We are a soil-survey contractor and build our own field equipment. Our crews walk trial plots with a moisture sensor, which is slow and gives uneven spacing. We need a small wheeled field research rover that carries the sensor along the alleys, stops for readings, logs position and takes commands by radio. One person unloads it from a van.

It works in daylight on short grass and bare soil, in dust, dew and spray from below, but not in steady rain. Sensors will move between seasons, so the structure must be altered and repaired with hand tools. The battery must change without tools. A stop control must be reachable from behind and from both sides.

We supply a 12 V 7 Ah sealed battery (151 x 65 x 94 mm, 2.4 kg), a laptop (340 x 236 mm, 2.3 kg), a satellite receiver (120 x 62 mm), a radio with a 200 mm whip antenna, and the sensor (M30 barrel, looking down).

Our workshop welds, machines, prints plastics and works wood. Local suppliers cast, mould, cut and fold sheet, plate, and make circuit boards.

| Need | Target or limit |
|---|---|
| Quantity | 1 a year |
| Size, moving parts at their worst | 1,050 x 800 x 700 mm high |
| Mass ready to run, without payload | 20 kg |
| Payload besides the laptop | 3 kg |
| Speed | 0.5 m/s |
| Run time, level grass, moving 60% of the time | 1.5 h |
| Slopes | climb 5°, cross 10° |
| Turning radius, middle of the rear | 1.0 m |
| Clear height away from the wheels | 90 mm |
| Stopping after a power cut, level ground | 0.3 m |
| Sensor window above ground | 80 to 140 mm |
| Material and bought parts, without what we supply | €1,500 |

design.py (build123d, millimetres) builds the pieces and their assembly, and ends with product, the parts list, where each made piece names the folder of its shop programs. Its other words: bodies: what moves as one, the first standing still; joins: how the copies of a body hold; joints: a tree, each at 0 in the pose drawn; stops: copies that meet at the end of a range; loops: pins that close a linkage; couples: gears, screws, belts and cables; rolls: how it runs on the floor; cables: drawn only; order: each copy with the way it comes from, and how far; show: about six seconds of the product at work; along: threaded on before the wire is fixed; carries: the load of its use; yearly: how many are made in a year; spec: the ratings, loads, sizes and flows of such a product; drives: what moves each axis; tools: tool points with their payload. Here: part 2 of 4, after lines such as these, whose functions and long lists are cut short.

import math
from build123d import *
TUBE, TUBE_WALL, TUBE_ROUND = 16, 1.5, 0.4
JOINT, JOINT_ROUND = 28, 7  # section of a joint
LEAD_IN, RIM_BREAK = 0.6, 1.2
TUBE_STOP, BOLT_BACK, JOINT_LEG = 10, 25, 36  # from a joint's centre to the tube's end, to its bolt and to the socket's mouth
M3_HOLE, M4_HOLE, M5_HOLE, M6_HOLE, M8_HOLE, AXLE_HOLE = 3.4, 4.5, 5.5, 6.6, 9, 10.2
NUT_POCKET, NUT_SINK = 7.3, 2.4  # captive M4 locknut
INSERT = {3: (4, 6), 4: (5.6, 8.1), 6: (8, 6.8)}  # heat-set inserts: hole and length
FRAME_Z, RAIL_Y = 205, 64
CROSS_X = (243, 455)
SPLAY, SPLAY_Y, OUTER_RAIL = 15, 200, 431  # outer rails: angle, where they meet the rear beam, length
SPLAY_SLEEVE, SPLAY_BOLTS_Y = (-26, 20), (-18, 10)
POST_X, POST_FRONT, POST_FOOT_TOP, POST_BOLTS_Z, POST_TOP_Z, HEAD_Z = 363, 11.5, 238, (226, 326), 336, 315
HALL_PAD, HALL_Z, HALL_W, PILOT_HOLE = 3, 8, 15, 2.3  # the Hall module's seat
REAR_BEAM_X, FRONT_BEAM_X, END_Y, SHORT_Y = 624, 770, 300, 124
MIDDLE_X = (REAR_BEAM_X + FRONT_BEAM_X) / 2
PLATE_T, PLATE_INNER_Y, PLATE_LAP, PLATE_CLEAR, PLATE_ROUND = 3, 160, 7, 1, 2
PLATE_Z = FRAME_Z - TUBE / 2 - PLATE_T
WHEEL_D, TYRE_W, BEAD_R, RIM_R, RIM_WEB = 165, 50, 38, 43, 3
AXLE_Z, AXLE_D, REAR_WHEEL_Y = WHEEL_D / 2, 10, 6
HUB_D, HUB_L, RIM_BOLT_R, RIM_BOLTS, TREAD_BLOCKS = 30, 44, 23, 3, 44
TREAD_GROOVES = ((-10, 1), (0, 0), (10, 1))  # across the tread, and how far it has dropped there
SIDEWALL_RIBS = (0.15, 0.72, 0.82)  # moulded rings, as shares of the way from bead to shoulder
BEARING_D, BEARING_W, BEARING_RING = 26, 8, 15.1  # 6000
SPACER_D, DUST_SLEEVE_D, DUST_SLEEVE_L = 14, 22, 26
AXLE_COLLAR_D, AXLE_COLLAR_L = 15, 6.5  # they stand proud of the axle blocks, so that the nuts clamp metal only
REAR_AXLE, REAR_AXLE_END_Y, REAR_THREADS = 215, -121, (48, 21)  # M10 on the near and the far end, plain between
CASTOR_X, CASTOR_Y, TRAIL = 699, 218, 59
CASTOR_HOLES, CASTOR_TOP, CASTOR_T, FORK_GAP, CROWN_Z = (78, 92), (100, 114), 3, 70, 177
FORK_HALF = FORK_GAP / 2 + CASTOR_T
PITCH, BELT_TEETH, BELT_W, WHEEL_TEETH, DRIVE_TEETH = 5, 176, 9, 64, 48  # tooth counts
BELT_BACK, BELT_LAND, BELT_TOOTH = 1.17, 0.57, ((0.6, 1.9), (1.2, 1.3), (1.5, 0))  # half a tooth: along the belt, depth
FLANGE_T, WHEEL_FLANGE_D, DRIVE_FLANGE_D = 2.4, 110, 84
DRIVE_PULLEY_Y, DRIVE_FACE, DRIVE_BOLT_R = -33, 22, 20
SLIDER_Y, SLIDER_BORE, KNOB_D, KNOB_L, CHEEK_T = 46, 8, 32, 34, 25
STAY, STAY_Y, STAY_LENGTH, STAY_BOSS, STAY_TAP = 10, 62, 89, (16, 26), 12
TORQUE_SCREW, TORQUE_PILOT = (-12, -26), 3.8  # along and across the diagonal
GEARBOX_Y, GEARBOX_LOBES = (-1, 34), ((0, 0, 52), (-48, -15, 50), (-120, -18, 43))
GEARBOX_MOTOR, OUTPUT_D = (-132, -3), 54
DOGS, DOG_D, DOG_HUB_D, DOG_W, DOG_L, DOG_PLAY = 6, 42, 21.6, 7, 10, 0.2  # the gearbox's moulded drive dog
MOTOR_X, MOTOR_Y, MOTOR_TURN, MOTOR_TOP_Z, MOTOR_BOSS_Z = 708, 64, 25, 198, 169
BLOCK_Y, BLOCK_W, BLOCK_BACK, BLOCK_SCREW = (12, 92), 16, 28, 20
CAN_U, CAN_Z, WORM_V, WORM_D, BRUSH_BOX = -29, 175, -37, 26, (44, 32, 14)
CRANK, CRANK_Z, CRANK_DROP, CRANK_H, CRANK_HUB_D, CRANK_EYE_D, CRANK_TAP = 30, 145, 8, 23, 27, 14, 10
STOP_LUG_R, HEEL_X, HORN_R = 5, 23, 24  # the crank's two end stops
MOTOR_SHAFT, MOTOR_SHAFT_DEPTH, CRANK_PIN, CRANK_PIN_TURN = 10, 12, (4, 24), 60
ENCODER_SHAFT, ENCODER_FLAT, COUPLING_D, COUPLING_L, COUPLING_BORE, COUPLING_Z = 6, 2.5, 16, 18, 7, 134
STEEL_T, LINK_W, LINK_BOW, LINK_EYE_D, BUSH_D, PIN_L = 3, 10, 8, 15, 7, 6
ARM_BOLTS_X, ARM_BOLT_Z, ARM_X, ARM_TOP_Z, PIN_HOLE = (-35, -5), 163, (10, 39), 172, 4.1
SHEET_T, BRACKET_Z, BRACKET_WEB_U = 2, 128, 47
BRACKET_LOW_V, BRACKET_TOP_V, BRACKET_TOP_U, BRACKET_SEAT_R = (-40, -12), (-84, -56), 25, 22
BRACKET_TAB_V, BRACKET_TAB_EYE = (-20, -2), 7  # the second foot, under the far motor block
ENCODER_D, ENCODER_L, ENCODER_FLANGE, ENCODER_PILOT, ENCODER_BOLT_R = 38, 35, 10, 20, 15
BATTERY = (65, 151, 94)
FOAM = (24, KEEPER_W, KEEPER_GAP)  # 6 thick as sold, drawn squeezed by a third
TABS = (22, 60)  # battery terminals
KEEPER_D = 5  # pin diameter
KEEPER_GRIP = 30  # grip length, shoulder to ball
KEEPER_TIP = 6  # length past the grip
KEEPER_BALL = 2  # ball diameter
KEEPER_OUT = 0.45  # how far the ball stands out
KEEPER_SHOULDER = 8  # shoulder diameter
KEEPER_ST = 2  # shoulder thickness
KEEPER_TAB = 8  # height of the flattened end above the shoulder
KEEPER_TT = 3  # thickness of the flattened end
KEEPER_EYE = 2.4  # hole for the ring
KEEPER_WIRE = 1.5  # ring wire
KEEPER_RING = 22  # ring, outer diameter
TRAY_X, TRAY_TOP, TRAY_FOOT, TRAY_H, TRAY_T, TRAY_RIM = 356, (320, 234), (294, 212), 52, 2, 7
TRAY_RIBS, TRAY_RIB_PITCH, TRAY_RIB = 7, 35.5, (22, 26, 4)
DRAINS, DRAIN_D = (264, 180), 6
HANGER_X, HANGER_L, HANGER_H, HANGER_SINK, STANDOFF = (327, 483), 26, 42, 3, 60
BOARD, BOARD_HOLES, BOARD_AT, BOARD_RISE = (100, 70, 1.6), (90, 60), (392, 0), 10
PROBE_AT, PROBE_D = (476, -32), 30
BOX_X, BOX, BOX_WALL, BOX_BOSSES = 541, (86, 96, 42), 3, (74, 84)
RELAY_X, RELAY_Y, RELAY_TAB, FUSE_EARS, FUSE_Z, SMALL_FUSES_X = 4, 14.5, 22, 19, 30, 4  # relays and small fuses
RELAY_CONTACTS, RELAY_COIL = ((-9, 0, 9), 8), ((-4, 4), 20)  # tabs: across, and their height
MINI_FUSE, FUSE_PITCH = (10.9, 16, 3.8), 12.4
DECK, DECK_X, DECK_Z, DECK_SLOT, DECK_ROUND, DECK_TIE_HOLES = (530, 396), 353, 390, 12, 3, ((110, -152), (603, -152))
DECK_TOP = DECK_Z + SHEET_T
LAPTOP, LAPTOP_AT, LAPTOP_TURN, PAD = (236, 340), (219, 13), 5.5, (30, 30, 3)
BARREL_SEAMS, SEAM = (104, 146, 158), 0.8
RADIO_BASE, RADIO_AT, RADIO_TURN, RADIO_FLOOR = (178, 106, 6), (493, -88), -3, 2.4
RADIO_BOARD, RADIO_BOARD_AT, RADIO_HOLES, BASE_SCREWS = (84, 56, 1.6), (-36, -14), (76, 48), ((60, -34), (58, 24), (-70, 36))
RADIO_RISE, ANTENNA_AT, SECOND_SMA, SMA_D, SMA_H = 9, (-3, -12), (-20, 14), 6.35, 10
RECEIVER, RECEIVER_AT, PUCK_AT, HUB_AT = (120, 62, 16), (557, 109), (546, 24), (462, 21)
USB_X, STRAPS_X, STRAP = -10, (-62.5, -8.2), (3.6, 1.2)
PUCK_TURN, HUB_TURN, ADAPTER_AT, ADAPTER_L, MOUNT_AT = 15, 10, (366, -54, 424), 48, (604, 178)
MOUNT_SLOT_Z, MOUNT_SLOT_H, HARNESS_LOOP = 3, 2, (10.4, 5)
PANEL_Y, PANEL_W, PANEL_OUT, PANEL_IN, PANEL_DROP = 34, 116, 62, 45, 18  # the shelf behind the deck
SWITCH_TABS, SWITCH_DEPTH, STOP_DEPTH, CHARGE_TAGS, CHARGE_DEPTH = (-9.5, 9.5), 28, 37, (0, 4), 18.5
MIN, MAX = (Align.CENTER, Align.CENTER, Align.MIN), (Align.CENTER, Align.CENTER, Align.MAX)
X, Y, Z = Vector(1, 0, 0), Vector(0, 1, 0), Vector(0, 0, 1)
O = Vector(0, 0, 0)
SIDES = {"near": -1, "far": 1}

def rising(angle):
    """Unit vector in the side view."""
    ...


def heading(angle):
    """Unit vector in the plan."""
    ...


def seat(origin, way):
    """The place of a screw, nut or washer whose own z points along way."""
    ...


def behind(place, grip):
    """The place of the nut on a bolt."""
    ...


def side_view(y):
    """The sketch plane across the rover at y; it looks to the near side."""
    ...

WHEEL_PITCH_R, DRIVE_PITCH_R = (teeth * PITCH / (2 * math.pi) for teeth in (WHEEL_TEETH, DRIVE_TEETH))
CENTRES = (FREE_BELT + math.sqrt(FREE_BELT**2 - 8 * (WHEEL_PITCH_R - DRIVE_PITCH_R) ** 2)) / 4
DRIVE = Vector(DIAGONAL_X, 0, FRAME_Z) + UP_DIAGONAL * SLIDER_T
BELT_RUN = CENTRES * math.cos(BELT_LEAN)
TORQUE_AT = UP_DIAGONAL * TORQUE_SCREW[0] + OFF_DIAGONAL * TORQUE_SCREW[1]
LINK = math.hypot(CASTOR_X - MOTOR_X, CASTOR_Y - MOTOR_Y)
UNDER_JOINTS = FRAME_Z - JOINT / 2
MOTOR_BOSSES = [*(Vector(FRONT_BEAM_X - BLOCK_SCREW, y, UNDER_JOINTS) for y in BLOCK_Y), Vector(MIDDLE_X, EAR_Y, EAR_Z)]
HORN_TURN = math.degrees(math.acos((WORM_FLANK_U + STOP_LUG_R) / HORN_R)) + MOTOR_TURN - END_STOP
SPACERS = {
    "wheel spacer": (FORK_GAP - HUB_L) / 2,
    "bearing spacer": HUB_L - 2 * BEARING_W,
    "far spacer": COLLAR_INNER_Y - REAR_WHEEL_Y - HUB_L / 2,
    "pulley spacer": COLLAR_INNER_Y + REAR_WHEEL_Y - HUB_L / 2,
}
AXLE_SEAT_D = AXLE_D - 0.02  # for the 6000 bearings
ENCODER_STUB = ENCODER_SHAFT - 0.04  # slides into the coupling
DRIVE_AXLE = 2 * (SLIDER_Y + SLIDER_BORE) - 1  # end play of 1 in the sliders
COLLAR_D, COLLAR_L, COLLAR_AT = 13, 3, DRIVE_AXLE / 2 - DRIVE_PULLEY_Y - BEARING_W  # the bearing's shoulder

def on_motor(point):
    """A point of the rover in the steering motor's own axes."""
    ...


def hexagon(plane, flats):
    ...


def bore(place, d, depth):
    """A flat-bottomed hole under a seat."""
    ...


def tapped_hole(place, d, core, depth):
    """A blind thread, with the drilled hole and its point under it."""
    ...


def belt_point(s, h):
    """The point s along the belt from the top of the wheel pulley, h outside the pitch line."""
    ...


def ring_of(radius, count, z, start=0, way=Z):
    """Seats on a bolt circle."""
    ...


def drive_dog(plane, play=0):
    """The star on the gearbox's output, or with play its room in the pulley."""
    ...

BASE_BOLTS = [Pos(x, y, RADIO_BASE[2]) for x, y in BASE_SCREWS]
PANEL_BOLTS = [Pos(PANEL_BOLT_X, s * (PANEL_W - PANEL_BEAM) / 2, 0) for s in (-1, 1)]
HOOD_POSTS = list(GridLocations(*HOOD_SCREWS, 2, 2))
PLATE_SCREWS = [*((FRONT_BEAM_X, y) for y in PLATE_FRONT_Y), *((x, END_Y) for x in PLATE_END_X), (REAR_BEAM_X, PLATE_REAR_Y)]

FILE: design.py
def make_castor_plate():
    with BuildPart() as plate:
        with BuildSketch() as outline:
            with Locations((-CASTOR_X, -CASTOR_Y)):
                with Locations((MIDDLE_X, PLATE_INNER_Y)):
                    Rectangle(FRONT_BEAM_X - REAR_BEAM_X + 2 * PLATE_LAP, END_Y + PLATE_LAP - PLATE_INNER_Y, align=(Align.CENTER, Align.MIN))
                with Locations((REAR_BEAM_X, END_Y), (FRONT_BEAM_X, END_Y)):  # notches round the corner joints
                    Rectangle(2 * (JOINT_LEG + PLATE_CLEAR), JOINT + 2 * PLATE_CLEAR, mode=Mode.SUBTRACT)
                    Rectangle(JOINT + 2 * PLATE_CLEAR, 2 * (JOINT_LEG + PLATE_CLEAR), mode=Mode.SUBTRACT)
                with Locations((REAR_BEAM_X, SPLAY_Y - sum(SPLAY_SLEEVE) / 2)):  # notch round the splay joint
                    Rectangle(JOINT + 2 * PLATE_CLEAR, SPLAY_SLEEVE[1] - SPLAY_SLEEVE[0] + 2 * PLATE_CLEAR, mode=Mode.SUBTRACT)
            fillet(outline.vertices(), PLATE_ROUND)
            with Locations(*[(x - CASTOR_X, y - CASTOR_Y) for x, y in PLATE_SCREWS]):
                Circle(M4_HOLE / 2, mode=Mode.SUBTRACT)
            with GridLocations(*CASTOR_HOLES, 2, 2):
                Circle(M8_HOLE / 2, mode=Mode.SUBTRACT)
        extrude(amount=PLATE_T / 2, both=True)
    return plate.part


RADIO = Location((*RADIO_AT, DECK_TOP), (0, 0, RADIO_TURN))
PANEL_PLACE = Pos(DECK_X - DECK[0] / 2, PANEL_Y, DECK_Z)
DECK_POSTS = [(POST_X, -RAIL_Y), (POST_X, RAIL_Y), (CROSS_X[1], 0)]
DECK_STAYS = [(DRIVE.X, s * STAY_Y) for s in (-1, 1)]


def make_deck():
    with BuildPart() as deck:
        with BuildSketch():
            with Locations((DECK_X, 0)):
                RectangleRounded(*DECK, DECK_ROUND)
            with Locations(*DECK_POSTS, *DECK_TIE_HOLES, *[tuple((PANEL_PLACE * place).position)[:2] for place in PANEL_BOLTS]):
                Circle(M4_HOLE / 2, mode=Mode.SUBTRACT)
            with Locations(*DECK_STAYS):  # slots, as the stays move when the belt is tightened
                SlotOverall(DECK_SLOT, M4_HOLE, mode=Mode.SUBTRACT)
            with Locations(*[tuple((RADIO * place).position)[:2] for place in BASE_BOLTS]):
                Circle(M3_HOLE / 2, mode=Mode.SUBTRACT)
        extrude(amount=SHEET_T)
    return deck.part


def bend(plane, centre, radius, thickness, quarter):
    """The section of a square bend; quarter gives the signs of its side of the centre."""
    with BuildSketch(plane) as section:
        with Locations(centre):
            Circle(radius + thickness)
            Circle(radius, mode=Mode.SUBTRACT)
            Rectangle(radius + thickness, radius + thickness, align=tuple(Align.MIN if s > 0 else Align.MAX for s in quarter), mode=Mode.INTERSECT)
    return section.sketch


BRACKET_BOLT, BRACKET_TAB_BOLT = (on_motor((FRONT_BEAM_X, y, UNDER_JOINTS)) for y in BLOCK_Y)
ENCODER_SCREWS = ring_of(ENCODER_BOLT_R, 3, BRACKET_Z + SHEET_T, 60)
BRACKET_BEND_U, BRACKET_BENDS_Z = BRACKET_WEB_U - 2 * SHEET_T, (BRACKET_Z + 2 * SHEET_T, UNDER_JOINTS - 2 * SHEET_T)
BRACKET_TAB_U = BRACKET_WEB_U + SHEET_T
BRACKET_STRAIGHT = 7  # square part beside each bend


def bracket_seat(plane):
    """The flange under the crank, which carries the encoder."""
    front, back = BRACKET_LOW_V
    with BuildSketch(plane) as flange:
        Polygon((-BRACKET_SEAT_R, front), (BRACKET_BEND_U, front), (BRACKET_BEND_U, back), (BRACKET_BEND_U - BRACKET_STRAIGHT, back),
            (BRACKET_SEAT_R, BRACKET_SEAT_R), (-BRACKET_SEAT_R, BRACKET_SEAT_R), align=None)
        fillet(flange.vertices().filter_by(lambda v: v.X < BRACKET_BEND_U - 1), 3)
        Circle(ENCODER_PILOT / 2 + 0.1, mode=Mode.SUBTRACT)
        with Locations(*[tuple(place.position)[:2] for place in ENCODER_SCREWS]):
            Circle(M3_HOLE / 2, mode=Mode.SUBTRACT)
    return flange.sketch


def bracket_web(plane):
    low, high = BRACKET_BENDS_Z
    outer = (BRACKET_TOP_V[0], BRACKET_TAB_V[1])
    edges = [[(v, low), (v, low + 2 * BRACKET_STRAIGHT), (w, high - BRACKET_STRAIGHT), (w, high)] for v, w in zip(BRACKET_LOW_V, outer)]
    gap = [(BRACKET_TAB_V[0], high), (BRACKET_TAB_V[0], high - SHEET_T), (BRACKET_TOP_V[1], high - SHEET_T), (BRACKET_TOP_V[1], high)]
    with BuildSketch(plane) as web:
        Polygon(*edges[1], *gap, *edges[0][::-1], align=None)
    return web.sketch


def bracket_top(plane):
    with BuildSketch(plane) as flange:
        with Locations((BRACKET_TOP_U, BRACKET_TOP_V[0])):
            Rectangle(BRACKET_BEND_U - BRACKET_TOP_U, BRACKET_TOP_V[1] - BRACKET_TOP_V[0], align=Align.MIN)
        fillet(flange.vertices().group_by(Axis.X)[0], 3)
        with Locations((BRACKET_BOLT.X, BRACKET_BOLT.Y)):
            Circle(M4_HOLE / 2, mode=Mode.SUBTRACT)
    return flange.sketch


def bracket_tab(plane):
    """The second foot, bent the other way."""
    (front, back), eye, straight = BRACKET_TAB_V, BRACKET_TAB_EYE, BRACKET_TAB_U + BRACKET_STRAIGHT + 1
    u, v = BRACKET_TAB_BOLT.X, BRACKET_TAB_BOLT.Y
    with BuildSketch(plane) as flange:
        Polygon((BRACKET_TAB_U, front), (straight, front), (u + eye, v - eye), (u + eye, v + eye), (u - eye / 2, v + eye), (straight, back), (BRACKET_TAB_U, back),
            align=None)
        fillet(flange.vertices().filter_by(lambda corner: corner.X > straight + 1), 3)
        with Locations((u, v)):
            Circle(M4_HOLE / 2, mode=Mode.SUBTRACT)
    return flange.sketch


def make_encoder_bracket():
    with BuildPart() as bracket:
        extrude(bracket_seat(Plane.XY.offset(BRACKET_Z)), amount=SHEET_T, dir=Z)
        extrude(bracket_web(Plane.YZ.offset(BRACKET_WEB_U)), amount=SHEET_T, dir=-X)
        extrude(bracket_top(Plane.XY.offset(UNDER_JOINTS)), amount=SHEET_T, dir=-Z)
        for z, (front, back), up in zip(BRACKET_BENDS_Z, (BRACKET_LOW_V, BRACKET_TOP_V), (-1, 1)):
            extrude(bend(side_view(front), (BRACKET_BEND_U, z), SHEET_T, SHEET_T, (1, up)), amount=back - front, dir=Y)
        extrude(bracket_tab(Plane.XY.offset(UNDER_JOINTS)), amount=SHEET_T, dir=-Z)
        front, back = BRACKET_TAB_V
        extrude(bend(side_view(front), (BRACKET_TAB_U, BRACKET_BENDS_Z[1]), SHEET_T, SHEET_T, (-1, 1)), amount=back - front, dir=Y)
    return bracket.part


ARM_BEND_Z, ARM_BEND_Y = CRANK_Z + 2 * STEEL_T, FORK_HALF - STEEL_T


def arm_flange(plane):
    """The part of the steering arm that lies on a leg of the fork."""
    back, under, (left, right) = ARM_BOLTS_X[0] - 9, 2 * ARM_BOLT_Z - ARM_TOP_Z, ARM_X
    with BuildSketch(plane) as flange:
        Polygon((back, under), (left, under), (left, ARM_BEND_Z), (right, ARM_BEND_Z), (right, ARM_TOP_Z), (back, ARM_TOP_Z), align=None)
        fillet(flange.vertices().filter_by(lambda v: v.Y > ARM_BEND_Z + 1), 2)
        with Locations(*[(x, ARM_BOLT_Z) for x in ARM_BOLTS_X]):
            Circle(M5_HOLE / 2, mode=Mode.SUBTRACT)
    return flange.sketch


def arm_bridge(plane, half_span):
    """The part that crosses in front of the tyre and carries the link's pin."""
    with BuildSketch(plane) as bridge:
        with Locations((ARM_X[0], 0)):
            Rectangle(ARM_X[1] - ARM_X[0], 2 * half_span, align=(Align.MIN, Align.CENTER))
        with Locations((CRANK, 0)):
            Circle(PIN_HOLE / 2, mode=Mode.SUBTRACT)
    return bridge.sketch


def make_steering_arm():  # a yoke on both legs of the fork
    with BuildPart() as arm:
        extrude(arm_bridge(Plane.XY.offset(CRANK_Z), ARM_BEND_Y), amount=STEEL_T, dir=Z)
        for side in SIDES.values():
            extrude(bend(Plane.YZ.offset(ARM_X[0]), (side * ARM_BEND_Y, ARM_BEND_Z), STEEL_T, STEEL_T, (side, -1)), amount=ARM_X[1] - ARM_X[0], dir=X)
            extrude(arm_flange(side_view(side * FORK_HALF)), amount=STEEL_T, dir=Y * side)
    return arm.part


def make_steering_link():
    with BuildPart() as link:
        with BuildSketch():
            SlotArc(Edge.make_three_point_arc((0, 0), (LINK / 2, -LINK_BOW), (LINK, 0)), LINK_W)  # bowed, to clear the fork at full lock
            with Locations((0, 0), (LINK, 0)):
                Circle(LINK_EYE_D / 2)
                Circle(BUSH_D / 2, mode=Mode.SUBTRACT)
        extrude(amount=STEEL_T)
    return link.part


CRANK_LOBES = [(O, CRANK_HUB_D / 2), (Vector(HEEL_X, STOP_LUG_R - CRANK_HUB_D / 2), STOP_LUG_R), (X * CRANK, CRANK_EYE_D / 2),
    (heading(HORN_TURN) * HORN_R, STOP_LUG_R)]  # hub, heel, eye and horn
CRANK_PIN_SEAT = seat(heading(CRANK_PIN_TURN) * -CRANK_HUB_D / 2 + Z * (CRANK_H - MOTOR_SHAFT_DEPTH / 2), -heading(CRANK_PIN_TURN))


def crank_flanks():
    """The straight runs round the crank, anticlockwise: start, end, and the radius of the lobe that follows."""
    flanks = []
    for (a, r), (b, s) in zip(CRANK_LOBES, CRANK_LOBES[1:] + CRANK_LOBES[:1]):
        out = heading(math.degrees(math.atan2(b.Y - a.Y, b.X - a.X) - math.acos((r - s) / (b - a).length)))
        flanks.append((a + out * r, b + out * s, s))
    return flanks


def make_crank():
    flanks = crank_flanks()
    with BuildPart() as crank:
        with BuildSketch(Plane.XY.offset(CRANK_DROP)):
            with BuildLine():
                for (start, end, radius), (onward, _, _) in zip(flanks, flanks[1:] + flanks[:1]):
                    Line(start, end)
                    RadiusArc(end, onward, -radius)
            make_face()
        extrude(amount=CRANK_H - CRANK_DROP)
        with BuildSketch():
            Circle(ENCODER_STUB / 2)  # stub for the encoder's coupling, with a flat
            with Locations((-ENCODER_FLAT, 0)):
                Rectangle(ENCODER_SHAFT, ENCODER_SHAFT, align=(Align.MAX, Align.CENTER), mode=Mode.SUBTRACT)
            with Locations((CRANK, 0)):  # boss for the link
                Circle(CRANK_EYE_D / 2)
        extrude(amount=CRANK_DROP)
        bore(Pos(0, 0, CRANK_H), MOTOR_SHAFT, MOTOR_SHAFT_DEPTH)
        chamfer(crank.faces().sort_by(Axis.Z)[-1].inner_wires()[0].edges(), 0.5)
        tapped_hole(seat(X * CRANK, -Z), 4, 3.3, CRANK_TAP)  # M4 for the link's pin
        bore(CRANK_PIN_SEAT, CRANK_PIN[0], 2 * CRANK)  # right through: the spring pin goes in from the long flank, and a punch drives it out
    return crank.part


def spacer(length, outside=SPACER_D):
    with BuildPart() as tube:
        Cylinder(outside / 2, length, align=MIN)
        chamfer(tube.edges().filter_by(GeomType.CIRCLE), 0.3)
        Hole(AXLE_HOLE / 2)
    return tube.part


def make_wheel_spacer():
    return spacer(SPACERS["wheel spacer"])


def make_bearing_spacer():
    return spacer(SPACERS["bearing spacer"])


def make_far_spacer():
    return spacer(SPACERS["far spacer"])


def make_pulley_spacer():
    return spacer(SPACERS["pulley spacer"])


def make_axle_collar():
    return spacer(AXLE_COLLAR_L, AXLE_COLLAR_D)


DUST_SLEEVE_BORE, DUST_SLEEVE_TAPER = SPACER_D - 0.1, 2  # pressed on the pulley spacer


def make_dust_sleeve():
    """Closes the wheel pulley's bore in front of the bearing, and carries no load."""
    with BuildPart() as cone:
        Cylinder(DUST_SLEEVE_D / 2, DUST_SLEEVE_L, align=MIN)
        chamfer(cone.edges().group_by(Axis.Z)[-1], DUST_SLEEVE_TAPER)
        Hole(DUST_SLEEVE_BORE / 2)
    return cone.part


def make_rear_axle():
    with BuildPart() as axle:
        Cylinder(AXLE_SEAT_D / 2, REAR_AXLE, align=MAX)
        chamfer(axle.edges().filter_by(GeomType.CIRCLE), 1)
    return axle.part


def make_drive_axle():
    with BuildPart() as axle:
        Cylinder(AXLE_SEAT_D / 2, DRIVE_AXLE, align=MIN)
        chamfer(axle.edges().filter_by(GeomType.CIRCLE), 1)
        with Locations((0, 0, COLLAR_AT)):
            Cylinder(COLLAR_D / 2, COLLAR_L, align=MAX)
    return axle.part


def make_controller_board():
    with BuildPart() as board:
        with BuildSketch():
            Rectangle(*BOARD[:2])
            with GridLocations(*BOARD_HOLES, 2, 2):
                Circle(1.6, mode=Mode.SUBTRACT)
        extrude(amount=BOARD[2])
    return board.part


# ---------------------------------------------------------------- bought wheels, castors and drives

VALVE = Rot(0, 0, 60) * Pos(28, 0, -4.5)


def make_tyre():
    r, w = WHEEL_D / 2, TYRE_W / 2
    with BuildPart() as tyre:
        with BuildSketch(Plane.XZ):
            with BuildLine():
                Polyline((44, 11), (BEAD_R, 8), (BEAD_R, 14.5), (BEAD_R + 1.5, 16), (RIM_R + 0.5, 16))  # bead
                sidewall = ThreePointArc((RIM_R + 0.5, 16), (58, w), (r - 5, w - 4))
                RadiusArc((r - 5, w - 4), (r, 0), 46.6)  # tread
                Line((r, 0), (r - 6, 0))
                RadiusArc((r - 6, 0), (r - 10, w - 7), -42.5)
                ThreePointArc((r - 10, w - 7), (57, w - 4.5), (44, 11))
            make_face()
            with Locations(*[sidewall @ share for share in SIDEWALL_RIBS]):
                Circle(0.7)
            mirror(about=Plane.XZ)
        revolve(axis=Axis.Z)
        zigzag = [Rot(0, 0, 360 * k / TREAD_BLOCKS) * Location((r - sink, 0, z), (12 if k % 2 else -12, 0, 0)) for k in range(TREAD_BLOCKS)
            for z, sink in TREAD_GROOVES]
        with Locations(*zigzag):
            Box(6, math.pi * WHEEL_D / TREAD_BLOCKS + 0.4, 1.8, mode=Mode.SUBTRACT)
        with PolarLocations(r - 3, TREAD_BLOCKS):  # notches between the shoulder blocks
            with Locations((0, 0, w - 4), (0, 0, 4 - w)):
                Box(9, 2.5, 10, mode=Mode.SUBTRACT)
    return tyre.part


def make_inner_tube():
    with BuildPart() as tube:
        with BuildSketch(Plane.XZ):
            with Locations((56, 0)):
                SlotOverall(38, 29, rotation=90)
                SlotOverall(35.6, 26.6, rotation=90, mode=Mode.SUBTRACT)
        revolve(axis=Axis.Z)
        with Locations(VALVE):
            Cylinder(2.5, 14.4, rotation=(0, 90, 0), align=MIN)
            with Locations((0, 0, 2.8)):
                Cylinder(3, 22, align=MAX)
    return tube.part


def make_rim():
    end, shoulder, tight = HUB_L / 2, HUB_L / 2 - BEARING_W, BEARING_D / 2 - 0.01  # N7 seat
    with BuildPart() as rim:
        with BuildSketch(Plane.XZ):
            Polygon((11.5, 0), (33, 0), (36.5, 4), (BEAD_R, 8), (BEAD_R, 14.5), (BEAD_R + 1.5, 16), (RIM_R, 16), (RIM_R, 17.5), (BEAD_R + 0.8, 17.5),
                (BEAD_R - 1.5, 15), (BEAD_R - 1.5, 8.5), (35, 5), (32, RIM_WEB / 2),
                    (HUB_D / 2, RIM_WEB / 2), (HUB_D / 2, end), (BEARING_D / 2 + 0.5, end), (tight, end - 0.5), (tight, shoulder), (11.5, shoulder), align=None)
            mirror(about=Plane.XZ)
        revolve(axis=Axis.Z)
        with PolarLocations(RIM_BOLT_R, RIM_BOLTS):
            Hole(M5_HOLE / 2)
        with Locations(VALVE):
            Cylinder(2.7, 12, rotation=(0, 90, 0), align=MIN, mode=Mode.SUBTRACT)
    return rim.part


def ring(inside, outside, height):
    with BuildPart() as part:
        Cylinder(outside / 2, height, align=MIN)
        Hole(inside / 2)
    return part.part


def make_bearing_inner_ring():
    return ring(AXLE_D, BEARING_RING, BEARING_W)


def make_bearing_outer_ring():
    return ring(BEARING_RING + 0.7, BEARING_D, BEARING_W)


def make_castor_top():
    with BuildPart() as top:
        with BuildSketch(Plane.XY.offset(PLATE_Z)):
            RectangleRounded(*CASTOR_TOP, 8)
            with GridLocations(*CASTOR_HOLES, 2, 2):
                Circle(M8_HOLE / 2, mode=Mode.SUBTRACT)
        extrude(amount=-CASTOR_T)
        with Locations((0, 0, PLATE_Z - CASTOR_T)):
            Cone(34, 28, 6.8, align=MAX)  # upper ball race
            Cylinder(7, PLATE_Z - CROWN_Z + 0.2, align=MAX)  # king pin
        with Locations((0, 0, CROWN_Z - CASTOR_T - 0.2)):
            Cone(8, 12, 3, align=MAX)
    return top.part


ARM_BOLTS = [seat((x, s * FORK_GAP / 2, ARM_BOLT_Z), Y * -s) for s in SIDES.values() for x in ARM_BOLTS_X]  # heads inside, clear of the tyre


def castor_fork(steered):
    with BuildPart() as fork:
        with BuildSketch(Plane.XZ):  # legs
            Polygon((-TRAIL - 2, CROWN_Z), (-TRAIL - 13.8, AXLE_Z + 2), (-TRAIL + 12.2, AXLE_Z - 6.8), (4, CROWN_Z - 16), (4, CROWN_Z), align=None)
            with Locations((-TRAIL, AXLE_Z)):
                Circle(14)
                Circle(AXLE_HOLE / 2, mode=Mode.SUBTRACT)
        extrude(amount=FORK_HALF, both=True)
        with Locations((0, 0, CROWN_Z)):  # crown
            Cylinder(FORK_HALF - 0.5, 7, align=MAX)
            Cone(36, 34, 7, align=MIN)  # lower ball race
        with Locations((0, 0, CROWN_Z - CASTOR_T)):
            Cylinder(FORK_GAP / 2 - 0.5, CROWN_Z, align=MAX, mode=Mode.SUBTRACT)
            with Locations((4, 0)):
                Box(2 * TRAIL, FORK_GAP, CROWN_Z, align=(Align.MAX, Align.CENTER, Align.MAX), mode=Mode.SUBTRACT)
        Hole(7.1)
        if steered:  # the fitter drills the bought fork through the steering arm
            for place in ARM_BOLTS:
                bore(place, M5_HOLE, CASTOR_T)
    return fork.part


def make_free_fork():
    return castor_fork(False)


def make_steered_fork():
    return castor_fork(True)


def make_belt():
    tooth = [(-u, -BELT_LAND - depth) for u, depth in BELT_TOOTH[::-1]] + [(u, -BELT_LAND - depth) for u, depth in BELT_TOOTH]
    r1, r2 = WHEEL_PITCH_R + BELT_BACK, DRIVE_PITCH_R + BELT_BACK
    top1, top2 = belt_point(0, BELT_BACK), belt_point(BELT_RUN, BELT_BACK)
    with BuildPart() as belt:
        with BuildLine() as back:
            Line(top1, top2)
            ThreePointArc(top2, (CENTRES + r2, 0), (top2[0], -top2[1]))
            Line((top2[0], -top2[1]), (top1[0], -top1[1]))
            ThreePointArc((top1[0], -top1[1]), (-r1, 0), top1)
        teeth = Wire.make_polygon([belt_point((k + 0.5) * PITCH + u, h) for k in range(BELT_TEETH) for u, h in tooth])
        extrude(Face(back.wire(), [teeth]), amount=BELT_W / 2, dir=Z, both=True)
    return belt.part


def gearbox_outline(y, grow=0):
    """Three lobes and the tangents between them."""
    with BuildSketch(side_view(y)) as outline:
        for (x1, z1, r1), (x2, z2, r2) in zip(GEARBOX_LOBES, GEARBOX_LOBES[1:]):
            way, open_by = math.degrees(math.atan2(z2 - z1, x2 - x1)), math.degrees(math.acos((r1 - r2) / math.hypot(x2 - x1, z2 - z1)))
            corners = [Vector(x, z) + heading(way + s * open_by) * (r + grow - 0.2)
                for x, z, r, s in ((x1, z1, r1, -1), (x2, z2, r2, -1), (x2, z2, r2, 1), (x1, z1, r1, 1))]
            Polygon(*[(c.X, c.Y) for c in corners], align=None)
        for x, z, r in GEARBOX_LOBES:
            with Locations((x, z)):
                Circle(r + grow)
    return outline.sketch


OUTPUT_FACE_Y = DRIVE_PULLEY_Y + DRIVE_FACE + FLANGE_T


def make_drive_gearbox():
    near, far = GEARBOX_Y
    with BuildPart() as case:
        extrude(gearbox_outline(near - 3), amount=far - near + 3, dir=Y)
        extrude(gearbox_outline(near - 3, -2.5), amount=3, dir=Y, mode=Mode.SUBTRACT)
        extrude(gearbox_outline((near + far) / 2, 1.5), amount=3, dir=Y)  # seam of the two halves
        with BuildSketch(side_view(near)):  # ribs and screw bosses
            for x, z, length, turn in ((-128, -20, 66, 8), (-96, 6, 58, 12), (-124, -12, 70, 90), (-98, -14, 80, 90), (-66, -14, 88, 90), (-74, -40, 84, 0)):
                with Locations((x, z)):
                    Rectangle(length, 2, rotation=turn)
            for x, z in ((-134, 2), (-128, -30), (-66, -54)):
                with Locations((x, z)):
                    Circle(6)
                    Circle(3.5, mode=Mode.SUBTRACT)
        extrude(amount=2.5)
        with Locations(seat((GEARBOX_MOTOR[0], far, GEARBOX_MOTOR[1]), Y)):  # 550 motor
            Cylinder(18, 57, align=MIN)
            Cylinder(6.5, 61, align=MIN)
        with Locations(seat(Y * far, Y), seat(TORQUE_AT + Y * far, Y)):
            Cylinder(8, SLIDER_Y - far, align=MIN)
        bore(seat(Y * (near - 3), -Y), OUTPUT_D + 1, 13)
        bore(seat(Y * SLIDER_Y, Y), AXLE_D + 0.05, SLIDER_Y)
        bore(seat(TORQUE_AT + Y * SLIDER_Y, Y), TORQUE_PILOT, 14)  # a cored screw boss of the case, as moulded
    return case.part


OUTPUT_L = GEARBOX_Y[0] + 9.8 - OUTPUT_FACE_Y


def make_gearbox_output():
    with BuildPart() as output:
        Cylinder(OUTPUT_D / 2, OUTPUT_L, align=MAX)
        extrude(drive_dog(Plane.XY), amount=DOG_L)
        chamfer(output.faces().sort_by(Axis.Z)[-1].edges(), LEAD_IN)
        Hole(AXLE_D / 2 + 0.05)
    return output.part


def make_steering_motor():
    with BuildPart() as motor:
        with Locations((0, 0, MOTOR_TOP_Z)):  # worm wheel's case and its ribbed lid
            Cylinder(36, 25, align=MAX)
            chamfer(motor.edges().group_by(Axis.Z)[-1], 2)
            Cylinder(12, MOTOR_TOP_Z - MOTOR_BOSS_Z, align=MAX)
        with BuildSketch(Plane.XY.offset(MOTOR_TOP_Z)):
            Circle(29)
            Circle(8, mode=Mode.SUBTRACT)
            with PolarLocations(18, 6):
                Rectangle(30, 5, mode=Mode.SUBTRACT)
            Circle(3)
        extrude(amount=-1.5, mode=Mode.SUBTRACT)
        with Locations(seat((CAN_U, WORM_V, CAN_Z), Y)):  # worm housing and brush box
            Cylinder(WORM_D / 2, 62, align=MIN)
            Box(*BRUSH_BOX, align=MIN)
        with BuildSketch(side_view(WORM_V)):  # flange
            with Locations((CAN_U - 1, CAN_Z)):
                RectangleRounded(62, 36, 6)
        extrude(amount=3)
        for start, length, grow in ((-40, 75, 0), (-88, 14, 1)):  # can, with its flux ring
            with BuildSketch(side_view(start)):
                with Locations((CAN_U, CAN_Z)):
                    Circle(21 + grow)
                    Rectangle(50, 32 + 2 * grow, mode=Mode.INTERSECT)
            extrude(amount=length)
        with Locations(seat((CAN_U, -115, CAN_Z), -Y)):
            Cone(8, 6, 5, align=MIN)
        with Locations(seat((CAN_U - 26, -40, CAN_Z + 9), -Y), seat((CAN_U + 25, -40, CAN_Z + 5), -Y)):
            Cylinder(3, 2.5, align=MIN)
        with Locations((CAN_U - 24, -52, CAN_Z - 3)):  # plug
            Box(12, 16, 14)
        for boss in map(on_motor, MOTOR_BOSSES):
            with BuildSketch(Plane.XY.offset(boss.Z - 16)):
                SlotCenterPoint((0.75 * boss.X, 0.75 * boss.Y), (boss.X, boss.Y), 10)
            extrude(amount=8)
            with Locations(boss):
                Cylinder(5.5, 17, align=MAX)
        for boss in map(on_motor, MOTOR_BOSSES):
            bore(Pos(boss), 5, 14)
        bore(seat(Z * MOTOR_BOSS_Z, -Z), MOTOR_SHAFT + 0.1, 12)
    return motor.part


def make_steering_shaft():  # sold with its cross hole
    with BuildPart() as shaft:
        with Locations((0, 0, CRANK_Z + CRANK_H - MOTOR_SHAFT_DEPTH)):
            Cylinder(MOTOR_SHAFT / 2 - 0.02, MOTOR_BOSS_Z - CRANK_Z - CRANK_H + MOTOR_SHAFT_DEPTH + 11.8, align=MIN)
        bore(Pos(0, 0, CRANK_Z) * CRANK_PIN_SEAT, CRANK_PIN[0], CRANK_HUB_D)
    return shaft.part


GLAND_TURN, GLAND_L = 150, ENCODER_D / 2 + 6
GLAND = seat((0, 0, BRACKET_Z - 24), heading(GLAND_TURN))


def make_encoder():
    with BuildPart() as encoder:
        with Locations((0, 0, BRACKET_Z)):
            Cylinder(ENCODER_D / 2, ENCODER_FLANGE, align=MAX)
            Cylinder(ENCODER_PILOT / 2, 5, align=MIN)
        bore(Pos(0, 0, BRACKET_Z + 5), ENCODER_SHAFT + 0.1, 12)
        for place in ENCODER_SCREWS:
            bore(place, 3, 9)
    return encoder.part


def make_encoder_cover():
    with BuildPart() as cover:
        with Locations((0, 0, BRACKET_Z - ENCODER_FLANGE)):
            Cylinder(ENCODER_D / 2, ENCODER_L - ENCODER_FLANGE, align=MAX)
            chamfer(cover.edges().group_by(Axis.Z)[0], 1.5)
            Cylinder(ENCODER_D / 2 + 0.6, 6, align=MAX)  # rim
        with Locations(GLAND):  # cable gland
            Cylinder(4, GLAND_L, align=MIN)
    return cover.part


def make_encoder_shaft():
    top = COUPLING_Z + COUPLING_BORE
    with BuildPart() as shaft:
        with Locations((0, 0, top)):
            Cylinder(ENCODER_SHAFT / 2 - 0.02, top - BRACKET_Z + 6.8, align=MAX)
        with Locations((-ENCODER_FLAT, 0, top)):
            Box(ENCODER_SHAFT, ENCODER_SHAFT, COUPLING_BORE, align=(Align.MAX, Align.CENTER, Align.MAX), mode=Mode.SUBTRACT)
    return shaft.part


COUPLING_SCREWS = [seat((-COUPLING_D / 2, 0, z), -X) for z in (COUPLING_BORE / 2, COUPLING_L - COUPLING_BORE / 2)]


def make_encoder_coupling():  # an Oldham coupling, which passes on angle and no side load; hubs and disc are drawn as one
    with BuildPart() as coupling:
        Cylinder(COUPLING_D / 2, COUPLING_L, align=MIN)
        chamfer(coupling.edges().filter_by(GeomType.CIRCLE), 0.3)
        with Locations((0, 0, COUPLING_BORE)):  # the disc
            add(ring(COUPLING_D - 1, COUPLING_D + 1, COUPLING_L - 2 * COUPLING_BORE), mode=Mode.SUBTRACT)
        for end in (seat(O, -Z), seat(Z * COUPLING_L, Z)):
            bore(end, ENCODER_SHAFT, COUPLING_BORE + 0.5)
        for place in COUPLING_SCREWS:
            bore(place, 3, COUPLING_D / 2)
    return coupling.part


def spring_pin(d, length):  # ISO 8752
    with BuildPart() as pin:
        Cylinder(d / 2, length, align=MAX)
        chamfer(pin.edges().filter_by(GeomType.CIRCLE), 0.1 * d)
        Hole(0.3 * d)
        with Locations((0, -d / 2)):
            Box(0.12 * d, d, length, align=MAX, mode=Mode.SUBTRACT)
    return pin.part


def make_keeper_pin():
    up, down = (Align.CENTER, Align.CENTER, Align.MIN), (Align.CENTER, Align.CENTER, Align.MAX)
    with BuildPart() as pin:
        Cylinder(KEEPER_D / 2, KEEPER_ST + KEEPER_TAB, align=up)
        fillet(pin.edges().sort_by(Axis.Z)[-1], 0.8)
        with Locations((KEEPER_TT / 2 + KEEPER_D, 0, KEEPER_ST), (-KEEPER_TT / 2 - KEEPER_D, 0, KEEPER_ST)):  # flats at the end
            Box(2 * KEEPER_D, 2 * KEEPER_D, KEEPER_TAB, align=up, mode=Mode.SUBTRACT)
        with Locations(Location((0, 0, KEEPER_ST + KEEPER_TAB - KEEPER_EYE / 2 - 1.5), (0, 90, 0))):
            Cylinder(KEEPER_EYE / 2, 2 * KEEPER_D, mode=Mode.SUBTRACT)
        Cylinder(KEEPER_SHOULDER / 2, KEEPER_ST, align=up)
        chamfer(pin.edges().filter_by(GeomType.CIRCLE).group_by(SortBy.RADIUS)[-1], 0.3)
        Cylinder(KEEPER_D / 2, KEEPER_GRIP + KEEPER_TIP, align=down)
        chamfer(pin.edges().sort_by(Axis.Z)[0], 0.15 * KEEPER_D)
        with Locations((KEEPER_D / 2 + KEEPER_OUT - KEEPER_BALL / 2, 0, -KEEPER_GRIP - KEEPER_BALL / 2)):
            Sphere(KEEPER_BALL / 2)
    return pin.part


def make_keeper_ring():
    with BuildPart() as ring:
        middle = KEEPER_ST + KEEPER_TAB - KEEPER_EYE / 2 - 1.5 + (KEEPER_RING - KEEPER_WIRE) / 2
        with Locations(Location((0, 0, middle), (90, 0, 0))):
            Torus((KEEPER_RING - KEEPER_WIRE) / 2, KEEPER_WIRE / 2)
    return ring.part


def make_link_pin():
    with BuildPart() as pin:
        Cylinder(2.49, PIN_L, align=MIN)
        Cylinder(2, 8, align=MAX)
        with Locations((0, 0, PIN_L)):
            Cylinder(4.5, 4, align=MIN)
        extrude(hexagon(Plane.XY.offset(PIN_L + 4), 2.5), amount=-2, mode=Mode.SUBTRACT)
    return pin.part


def make_link_bush():
    with BuildPart() as bush:
        Cylinder(5.5, 1, align=MIN)
        Cylinder(BUSH_D / 2 + 0.02, 4, align=MAX)  # oversize, for an H7 eye
        Hole(2.53)
    return bush.part

# ---------------------------------------------------------------- bought electrics and the tray


def make_battery():
    length, width, height = BATTERY
    with BuildPart() as battery:
        Box(length - 0.2, width - 0.2, height, align=MIN)
        with Locations((0, 0, height)):  # lid
            Box(length, width, 8, align=MAX)
        fillet(battery.edges().filter_by(Axis.Z), 2)
        with Locations(*[(s * TABS[0], TABS[1], height) for s in (-1, 1)]):  # 6.3 mm tabs
            Box(6.3, 3, 5, align=MIN)
            with Locations((0, 3, 4.2)):
                Box(6.3, 9, 0.8, align=MIN)
    return battery.part


def tray_body(wall):
    """The tub's outside, or with a wall the room in it."""
    width, height, depth = TRAY_RIB
    top = [size - 2 * TRAY_RIM for size in TRAY_TOP]
    with BuildPart() as body:
        for z, (x, y) in ((wall, TRAY_FOOT), (TRAY_H, top)):
            with BuildSketch(Plane.XY.offset(z)):
                RectangleRounded(x - 2 * wall, y - 2 * wall, 14 - wall)
        loft(ruled=True)
        with GridLocations(TRAY_RIB_PITCH, TRAY_FOOT[1] + 4 * depth, TRAY_RIBS, 2):
            Box(width + 2 * wall, 6 * depth + 2 * wall, height + wall, align=MIN, mode=Mode.SUBTRACT)
    return body.part


TRAY_SCREWS = [Pos(x - TRAY_X, s * RAIL_Y, TRAY_T) for x in HANGER_X for s in (-1, 1)]
BOARD_POSTS = [Pos(BOARD_AT[0] - TRAY_X, BOARD_AT[1], TRAY_T) * place for place in GridLocations(*BOARD_HOLES, 2, 2)]
HOOD_HOLES = [Pos(BOARD_AT[0] - TRAY_X, BOARD_AT[1], TRAY_T) * place for place in HOOD_POSTS]
DRAIN_HOLES = [Pos(0, 0, TRAY_T) * place for place in GridLocations(*DRAINS, 2, 2)]
PROBE_SEAT = Pos(PROBE_AT[0] - TRAY_X, PROBE_AT[1], TRAY_T)


def make_tray():
    with BuildPart() as tray:
        with BuildSketch(Plane.XY.offset(TRAY_H)):  # rolled rim
            RectangleRounded(*TRAY_TOP, 14 + TRAY_RIM)
        extrude(amount=-9)
        fillet(tray.edges().group_by(Axis.Z)[-1], 3)
        with BuildSketch(Plane.XY.offset(TRAY_H - TRAY_T)):
            RectangleRounded(*[size - 2 * TRAY_T for size in TRAY_TOP], 14 + TRAY_RIM - TRAY_T)
        extrude(amount=-9, mode=Mode.SUBTRACT)
        add(tray_body(0))
        add(tray_body(TRAY_T), mode=Mode.SUBTRACT)
        # The fitter drills the bought tray by hand
        for places, d in ((TRAY_SCREWS, M4_HOLE), (BOARD_POSTS + HOOD_HOLES, M3_HOLE), (DRAIN_HOLES, DRAIN_D), ([PROBE_SEAT], PROBE_D + 0.5)):
            for place in places:
                bore(place, d, TRAY_T)
    return tray.part


def make_moisture_sensor():
    with BuildPart() as sensor:
        Cylinder(PROBE_D / 2 + 5, 5, align=MAX)
        Cylinder(PROBE_D / 2, 32, align=MIN)
        bore(seat(Z * -5, -Z), PROBE_D - 6, 1)  # window
    return sensor.part


def make_hall_module():
    with BuildPart() as module:
        Box(38, HALL_W, 1.6, align=MIN)
        with Locations((9, 0, 1.6)):  # trimmer
            Box(9, 9, 5, align=MIN)
        with Locations((-22, 0, 0.8)):  # plug
            Box(14, 9, 4, align=MIN)
        with Locations((20, 0, 1.6)):  # the sensor's legs
            Box(10, 3, 0.5, align=MIN)
        with Locations((26, 0, 1.6)):  # the sensor, bent up so that its face looks at the magnets, 2 mm from the pulley
            Box(1.5, 4, 3.5, align=(Align.MAX, Align.CENTER, Align.MIN))
        Hole(1.6)
    return module.part


def make_motor_driver():
    with BuildPart() as driver:
        with BuildSketch():
            RectangleRounded(*BOX[:2], 5)
            with GridLocations(*BOX_BOSSES, 2, 2):
                Circle(1.6, mode=Mode.SUBTRACT)
        extrude(amount=1.6)
        with Locations((8, 2, 1.6)):  # heat sink
            Box(34, 46, 3, align=MIN)
            with GridLocations(0, 7.4, 1, 7):
                Box(34, 1.6, 16, align=MIN)
        with Locations((-20, 22, 1.6), (-20, 8, 1.6), (-20, -6, 1.6)):  # capacitors
            Cylinder(5, 16, align=MIN)
        with Locations((-35, 4, 1.6)):  # terminals: supply and drive motor
            Box(11, 40, 14, align=MIN)
        with Locations((-18, -36, 1.6)):  # terminals: steering motor
            Box(11, 18, 15, align=MIN)
        with Locations((35, 14, 1.6)):  # signal plug
            Box(6, 23, 10, align=MIN)
    return driver.part


def make_relay():
    with BuildPart() as relay:
        Box(26, 28, 28, align=MIN)
        with Locations((RELAY_TAB - 5, 0)):
            Box(22, 14, 2, align=MIN)
        with Locations(*[(-16, y, z) for across, z in (RELAY_CONTACTS, RELAY_COIL) for y in across]):
            Box(8, 0.8, 6.3)
        with Locations((RELAY_TAB, 0)):
            Hole(M4_HOLE / 2)
    return relay.part


FUSE_SLOTS = [Pos(s * FUSE_PITCH / 2, 7, 7) for s in (-1, 1)]


def make_fuse_holder():
    with BuildPart() as holder:
        Box(26, 18, 14, align=MIN)
        Box(2 * FUSE_EARS + 8, 10, 3, align=MIN)
        with Locations(*FUSE_SLOTS):  # for two mini blade fuses
            Box(*MINI_FUSE, mode=Mode.SUBTRACT)
        with GridLocations(2 * FUSE_EARS, 0, 2, 1):
            Hole(M3_HOLE / 2)
    return holder.part


def make_fuse():
    with BuildPart() as fuse:
        Box(*MINI_FUSE)
    return fuse.part


def make_stop_button():
    with BuildPart() as button:
        with Locations((0, 0, 13)):
            Cylinder(15, 14, align=MIN)
        fillet(button.edges().group_by(Axis.Z)[-1], 7)
        Cylinder(6.5, 13, align=MIN)
        Cylinder(10, 5, align=MIN)
        Cylinder(8, 10, align=MAX)
        Cylinder(7, STOP_DEPTH - 7, align=MAX)
        with Locations((-3, 0, -STOP_DEPTH), (3, 0, -STOP_DEPTH)):
            Box(0.5, 2.8, 7, align=MIN)
    return button.part


def make_main_switch():
    with BuildPart() as switch:
        Box(29, 17.5, 20, align=MAX)
        Cylinder(6, 12, align=MIN)
        with Locations(Location((0, 0, 9), (0, -8, 0))):
            Cone(2, 2.5, 19, align=MIN)
        with Locations(*[(x, 0, -SWITCH_DEPTH) for x in SWITCH_TABS]):
            Box(0.8, 6.3, 8, align=MIN)
    return switch.part


def make_charging_socket():
    with BuildPart() as jack:
        Cylinder(7, 4, align=MIN)
        fillet(jack.edges().group_by(Axis.Z)[-1], 1.5)
        Cylinder(6, CHARGE_DEPTH - 4.5, align=MAX)
        with Locations(*[(0, y, -CHARGE_DEPTH) for y in CHARGE_TAGS]):
            Box(2.2, 0.4, 4.5, align=MIN)
    return jack.part


KNUCKLES = [seat((LAPTOP[0] / 2 - 14, s * 125, 14), Y) for s in (-1, 1)]


def make_laptop_base():
    depth, width = LAPTOP
    with BuildPart() as base:
        with BuildSketch():
            RectangleRounded(depth - 6, width, 12)
        extrude(amount=19)
        fillet(base.edges().group_by(Axis.Z)[0], 7)
        chamfer(base.edges().group_by(Axis.Z)[-1], SEAM)  # the gap under the lid
        with BuildSketch(side_view(width / 2)):  # the underside sweeps up to the front edge
            with BuildLine():
                Polyline((-depth / 2, 15), (-depth / 2, -1), (44 - depth / 2, -1))
                RadiusArc((44 - depth / 2, -1), (-depth / 2, 15), 80)
            make_face()
        extrude(amount=width, mode=Mode.SUBTRACT)
        with Locations(seat((depth / 2 - 14, 0, 14), Y)):  # hinge barrel
            Cylinder(14, width)
        with Locations(*[seat((depth / 2 - 14, s * y, 14), Y) for y in BARREL_SEAMS for s in (-1, 1)]):  # seams of the barrel's caps and battery
            add(ring(28 - SEAM, 29, SEAM), mode=Mode.SUBTRACT)
        with Locations(*KNUCKLES):  # room for the lid's knuckles, round their pins
            Cylinder(9, 20.4, mode=Mode.SUBTRACT)
            with Locations((10, 6.5)):
                Box(20.4, 3.4, 20.4, mode=Mode.SUBTRACT)
            Cylinder(4, 20.4)
        end = seat((depth / 2 - 14, -width / 2, 14), -Y)
        bore(end, 21, 1.5)
        with Locations(end):  # power button
            Cylinder(5.5, 1.5, align=MAX)
        with Locations(end * Pos(0, 0, -1.5)):  # its bezel
            add(ring(12, 20, 1))
        for x in (-68, -53):  # audio jacks
            bore(seat((x, -width / 2, 12), -Y), 6.5, 6)
        for x, size in ((USB_X, (13, 6)), (30, (13, 6)), (60, (14, 10))):  # USB and network sockets
            with Locations(seat((x, -width / 2, 12), -Y)):
                Box(*size, 9, align=MAX, mode=Mode.SUBTRACT)
    return base.part


def make_laptop_lid():
    depth, width = LAPTOP
    with BuildPart() as lid:
        with BuildSketch(Plane.XY.offset(19)):
            with Locations((-4, 0)):
                RectangleRounded(depth - 8, width, 10)
        extrude(amount=16)
        split(bisect_by=Plane((0, 0, 28.5), X.rotate(Axis.Y, -1.5), rising(91.5)), keep=Keep.BOTTOM)
        fillet(lid.faces().sort_by(Axis.Z)[-1].edges(), 3)
        chamfer(lid.edges().group_by(Axis.Z)[0], SEAM)
        with Locations(seat((depth / 2 - 14, 0, 14), Y)):
            Cylinder(14.2, width, mode=Mode.SUBTRACT)
        with Locations(*KNUCKLES):
            Cylinder(8.8, 20)
            with Locations((10, 6.5)):
                Box(20, 3, 20)
            Cylinder(4.05, 20, mode=Mode.SUBTRACT)
    return lid.part


def block(length, width, height, corner, edge=0):
    with BuildPart() as part:
        with BuildSketch():
            RectangleRounded(length, width, corner)
        extrude(amount=height)
        if edge:
            fillet(part.edges().group_by(Axis.Z)[-1], edge)
    return part.part


def make_laptop_pad():
    return block(*PAD, 3)


def make_keeper_pad():
    return block(*FOAM, 1)


def make_usb_plug():
    with BuildPart() as plug:
        add(block(16, 8, 22, 2, 1.5))
        Cone(4, 2.5, 32, align=MIN)
        Box(13, 6.04, 9, align=MAX)  # gripped by the socket's springs
    return plug.part


def make_radio():
    with BuildPart() as radio:
        with BuildSketch():
            RectangleRounded(*RADIO_BOARD[:2], 2)
            with GridLocations(*RADIO_HOLES, 2, 2):
                Circle(1.6, mode=Mode.SUBTRACT)
        extrude(amount=RADIO_BOARD[2])
        with Locations((0, 0, RADIO_BOARD[2])):
            with Locations(ANTENNA_AT, SECOND_SMA):  # SMA sockets, 1/4-36
                Box(8, 8, 3, align=MIN)
                Cylinder(SMA_D / 2, SMA_H, align=MIN)
            with Locations((14, 6)):  # screening can
                Box(20, 22, 4, align=MIN)
            with Locations((6, 23)):  # pin header
                Box(20.3, 2.5, 2.5, align=MIN)
                with GridLocations(2.54, 0, 8, 1):
                    Box(0.64, 0.64, 8.5, align=MIN)
            with Locations((36, -6)):  # USB socket
                Box(10, 9, 6, align=MIN)
    return radio.part


def make_whip_antenna():
    with BuildPart() as antenna:
        with BuildSketch(Plane.XZ):
            Polygon((SMA_D / 2, 0), (6.5, 0), (6.5, 36), (5.8, 37), (5.8, 39), (6.5, 40), (6.5, 88), (5.5, 92), (3, 198), (2, 201), (0, 201), (0, SMA_H - 3),
                (SMA_D / 2, SMA_H - 3), align=None)
        revolve(axis=Axis.Z)
    return antenna.part


RECEIVER_SMA = (47, -10)


def make_receiver_case():
    return block(*RECEIVER[:2], RECEIVER[2] - 2, 6)


def make_receiver_lid():
    with BuildPart() as lid:
        add(block(*RECEIVER[:2], 2, 6, 1))
        with Locations((*RECEIVER_SMA, 2)):
            Cylinder(4.5, 9, align=MIN)
    return lid.part


def make_patch_antenna():
    return block(54, 46, 16, 12, 6)


def make_usb_hub():
    return block(34, 24, 13, 4, 2)


def make_serial_adapter():
    with BuildPart() as adapter:
        add(block(32, 15, 22, 4))
        with Locations((0, 0, 22)):
            add(block(22, 13, 18, 5, 3))
        Cylinder(4, ADAPTER_L, align=MIN)
        with Locations((-13, 0, 22), (13, 0, 22)):  # thumb screws
            Cylinder(2.5, 14, align=MIN)
    return adapter.part


def make_tie_mount():
    with BuildPart() as mount:
        add(block(19, 19, 1.5, 2))
        Box(9, 9, 6, align=MIN)
        with Locations((0, 0, MOUNT_SLOT_Z)):
            Box(10, 4.5, MOUNT_SLOT_H, mode=Mode.SUBTRACT)
    return mount.part


def make_harness_tie():
    """A cable tie through a tie mount and round four leads, which it keeps off the drive pulley."""
    start = MOUNT_SLOT_Z + MOUNT_SLOT_H / 2
    with BuildPart() as tie:
        with BuildSketch(Plane.XZ):
            with Locations((0, start + HARNESS_LOOP[1] / 2)):
                RectangleRounded(*[size + 2 * STRAP[1] for size in HARNESS_LOOP], 0.6 + STRAP[1])
                RectangleRounded(*HARNESS_LOOP, 0.6, mode=Mode.SUBTRACT)
        extrude(amount=STRAP[0] / 2, both=True)
        with Locations((0, 0, start + HARNESS_LOOP[1] + 0.6)):  # head
            Box(6.4, 6, 4.6, align=MIN)
    return tie.part


def make_radio_strap():
    """A cable tie round the radio and its base."""
    half, rim, top, under = RADIO_BASE[1] / 2, RADIO_BASE[2], RADIO_RISE + RADIO_BOARD[2], STRAP[1] + 0.2
    near, far = (RADIO_BOARD_AT[1] + s * RADIO_BOARD[1] / 2 for s in (-1, 1))
    with BuildPart() as strap:
        with BuildSketch(Plane.YZ):
            inside = Polygon((-half, under), (half, under), (half, rim), (far, top), (near, top), (-half, rim), align=None)
            offset(amount=STRAP[1], kind=Kind.INTERSECTION)
            add(inside, mode=Mode.SUBTRACT)
        extrude(amount=STRAP[0] / 2, both=True)
        with Locations((0, RADIO_BOARD_AT[1] - 10, top + 0.6)):  # head
            Box(5.6, 6.4, 4.6, align=MIN)
    return strap.part


def make_inline_plug():
    with BuildPart() as plug:
        add(block(8, 10, 30, 1.5))
        with Locations((0, 0, -4)):
            Box(6, 7, 38, align=MIN)
    return plug.part


def make_coax_coupler():
    with BuildPart() as coupler:
        Cylinder(3.2, 60, align=MIN)
        for z in (4, 22, 40):
            extrude(hexagon(Plane.XY.offset(z), 9), amount=10)
    return coupler.part


def make_cable_tie():
    """Drawn round a tube and the lead under it."""
    with BuildPart() as tie:
        for grow, mode in ((1.2, Mode.ADD), (0, Mode.SUBTRACT)):
            half = TUBE / 2 + grow
            with BuildSketch(Plane.YZ):
                Polygon((-half, half), (-half, -half), (-2 - grow, -half - 4.5), (2 + grow, -half - 4.5), (half, -half), (half, half), align=None)
            extrude(amount=1.8, both=True, mode=mode)
        with Locations((0, TUBE / 2 - 1, TUBE / 2 + 0.6)):  # head
            Box(6, 6.4, 4.6, align=MIN)
    return tie.part


# ---------------------------------------------------------------- standard parts

HEX_FLATS = {3: 5.5, 4: 7, 5: 8, 6: 10, 8: 13, 10: 16}


def pan_screw(d, length):
    head, height = {2.9: (5.5, 2.4), 3: (5.6, 2.4), 4: (8, 3.1), 4.8: (9.1, 4)}[d]
    with BuildPart() as screw:
        Cylinder(head / 2, height, align=MIN)
        fillet(screw.edges().group_by(Axis.Z)[-1], 0.55 * height)
        Cylinder(d / 2, length, align=MAX)
        with Locations((0, 0, height)):
            for turn in (0, 90):
                Box(0.5 * head, 0.12 * head, height / 2, rotation=(0, 0, turn), align=MAX, mode=Mode.SUBTRACT)
    return screw.part


def button_screw(d, length):
    with BuildPart() as screw:
        with BuildSketch(Plane.XZ):
            with BuildLine():
                Polyline((0.4 * d, 0.55 * d), (0, 0.55 * d), (0, -length), (d / 2, -length), (d / 2, 0), (0.95 * d, 0), (0.95 * d, 0.08 * d))
                RadiusArc((0.95 * d, 0.08 * d), (0.4 * d, 0.55 * d), -d)
            make_face()
        revolve(axis=Axis.Z)
        extrude(hexagon(Plane.XY.offset(0.55 * d), 0.6 * d), amount=-0.33 * d, mode=Mode.SUBTRACT)
    return screw.part


def cap_screw(d, length):
    with BuildPart() as screw:
        Cylinder(0.85 * d, d, align=MIN)
        Cylinder(d / 2, length, align=MAX)
        extrude(hexagon(Plane.XY.offset(d), 0.8 * d), amount=-d / 2, mode=Mode.SUBTRACT)
    return screw.part


def hex_bolt(d, length):
    with BuildPart() as bolt:
        extrude(hexagon(Plane.XY, HEX_FLATS[d]), amount={5: 3.5, 6: 4, 8: 5.3, 10: 6.4}[d])
        Cylinder(d / 2, length, align=MAX)
        chamfer(bolt.edges().group_by(Axis.Z)[0], 0.6)
    return bolt.part


def stud(d, length, socket_flats=0):
    """A threaded rod, or with a socket a set screw."""
    with BuildPart() as rod:
        Cylinder(d / 2, length, align=MAX)
        chamfer(rod.edges().group_by(Axis.Z)[0], 0.1 * d)
        if socket_flats:
            extrude(hexagon(Plane.XY, socket_flats), amount=-d / 2, mode=Mode.SUBTRACT)
    return rod.part


def nut(d, height, locking=0, flats=0):
    """A nut, or a locknut with the height of its nylon collar."""
    with BuildPart() as part:
        extrude(hexagon(Plane.XY, flats or HEX_FLATS[d]), amount=height)
        if locking:
            Cylinder(0.47 * HEX_FLATS[d], height + locking, align=MIN)
        Hole(d / 2)
    return part.part


def standoff(d, length, depth):
    with BuildPart() as part:
        Cylinder(0.59 * HEX_FLATS[d], length, align=MIN)
        chamfer(part.edges().filter_by(GeomType.CIRCLE), 0.08 * HEX_FLATS[d])
        with BuildSketch():
            RegularPolygon(HEX_FLATS[d] / 2, 6, major_radius=False, rotation=30)
        extrude(amount=length, mode=Mode.INTERSECT)
        with Locations((0, 0, 0), (0, 0, length - depth)):
            Cylinder(d / 2, depth, align=MIN, mode=Mode.SUBTRACT)
    return part.part


def heat_insert(d):
    """Drawn at its hole's size; the knurl melts into the wall."""
    hole, length = INSERT[d]
    with BuildPart() as part:
        Cylinder(hole / 2, length, align=MAX)
        Hole(d / 2)
    return part.part


def make_magnet():
    with BuildPart() as magnet:
        Cylinder(3, 3, align=MIN)
    return magnet.part


# ---------------------------------------------------------------- where everything stands

PLACES = {}  # piece: [(what it belongs to, its place)]


def stand(piece, tag, *places):
    PLACES.setdefault(piece, []).extend((tag, place) for place in places)


def places(piece):
    return [place for _, place in PLACES[piece]]


def along(start, way):
    """The place of a tube, with its level holes level."""
    return Location(Plane(Vector(start), way, way.cross(Y) if abs(way.Y) < 1e-6 else Z))


def bolted(tag, heads, grip=JOINT - NUT_SINK, bolt="Frame bolt", nut_name="M4 locknut"):
    stand(bolt, tag, *heads)
    stand(nut_name, tag, *[behind(head, grip) for head in heads])


def joint(piece, tag, place, bolts):
    stand(piece, tag, place)
    for k, head in enumerate(bolts):
        bolted(f"{tag} {k + 1}", [place * head])


def wheel(tag, place, bolt, heads):
    for piece in ("Tyre", "Inner tube", "Rim"):
        stand(piece, tag, place)
    for piece in ("Bearing inner ring", "Bearing outer ring"):
        stand(piece, f"{tag} bearing 1", place * Pos(0, 0, HUB_L / 2 - BEARING_W))
        stand(piece, f"{tag} bearing 2", behind(place, HUB_L / 2 - BEARING_W))
    stand("Bearing spacer", tag, place * Pos(0, 0, BEARING_W - HUB_L / 2))
    bolted(tag, [place * head for head in ring_of(RIM_BOLT_R, RIM_BOLTS, heads.Z * RIM_WEB / 2, way=heads)], RIM_WEB, bolt, "M5 locknut")


def upright(x, y, z):
    """The place of a wheel or pulley: its own z points to the near side."""
    return Location((x, y, z), (90, 0, 0))
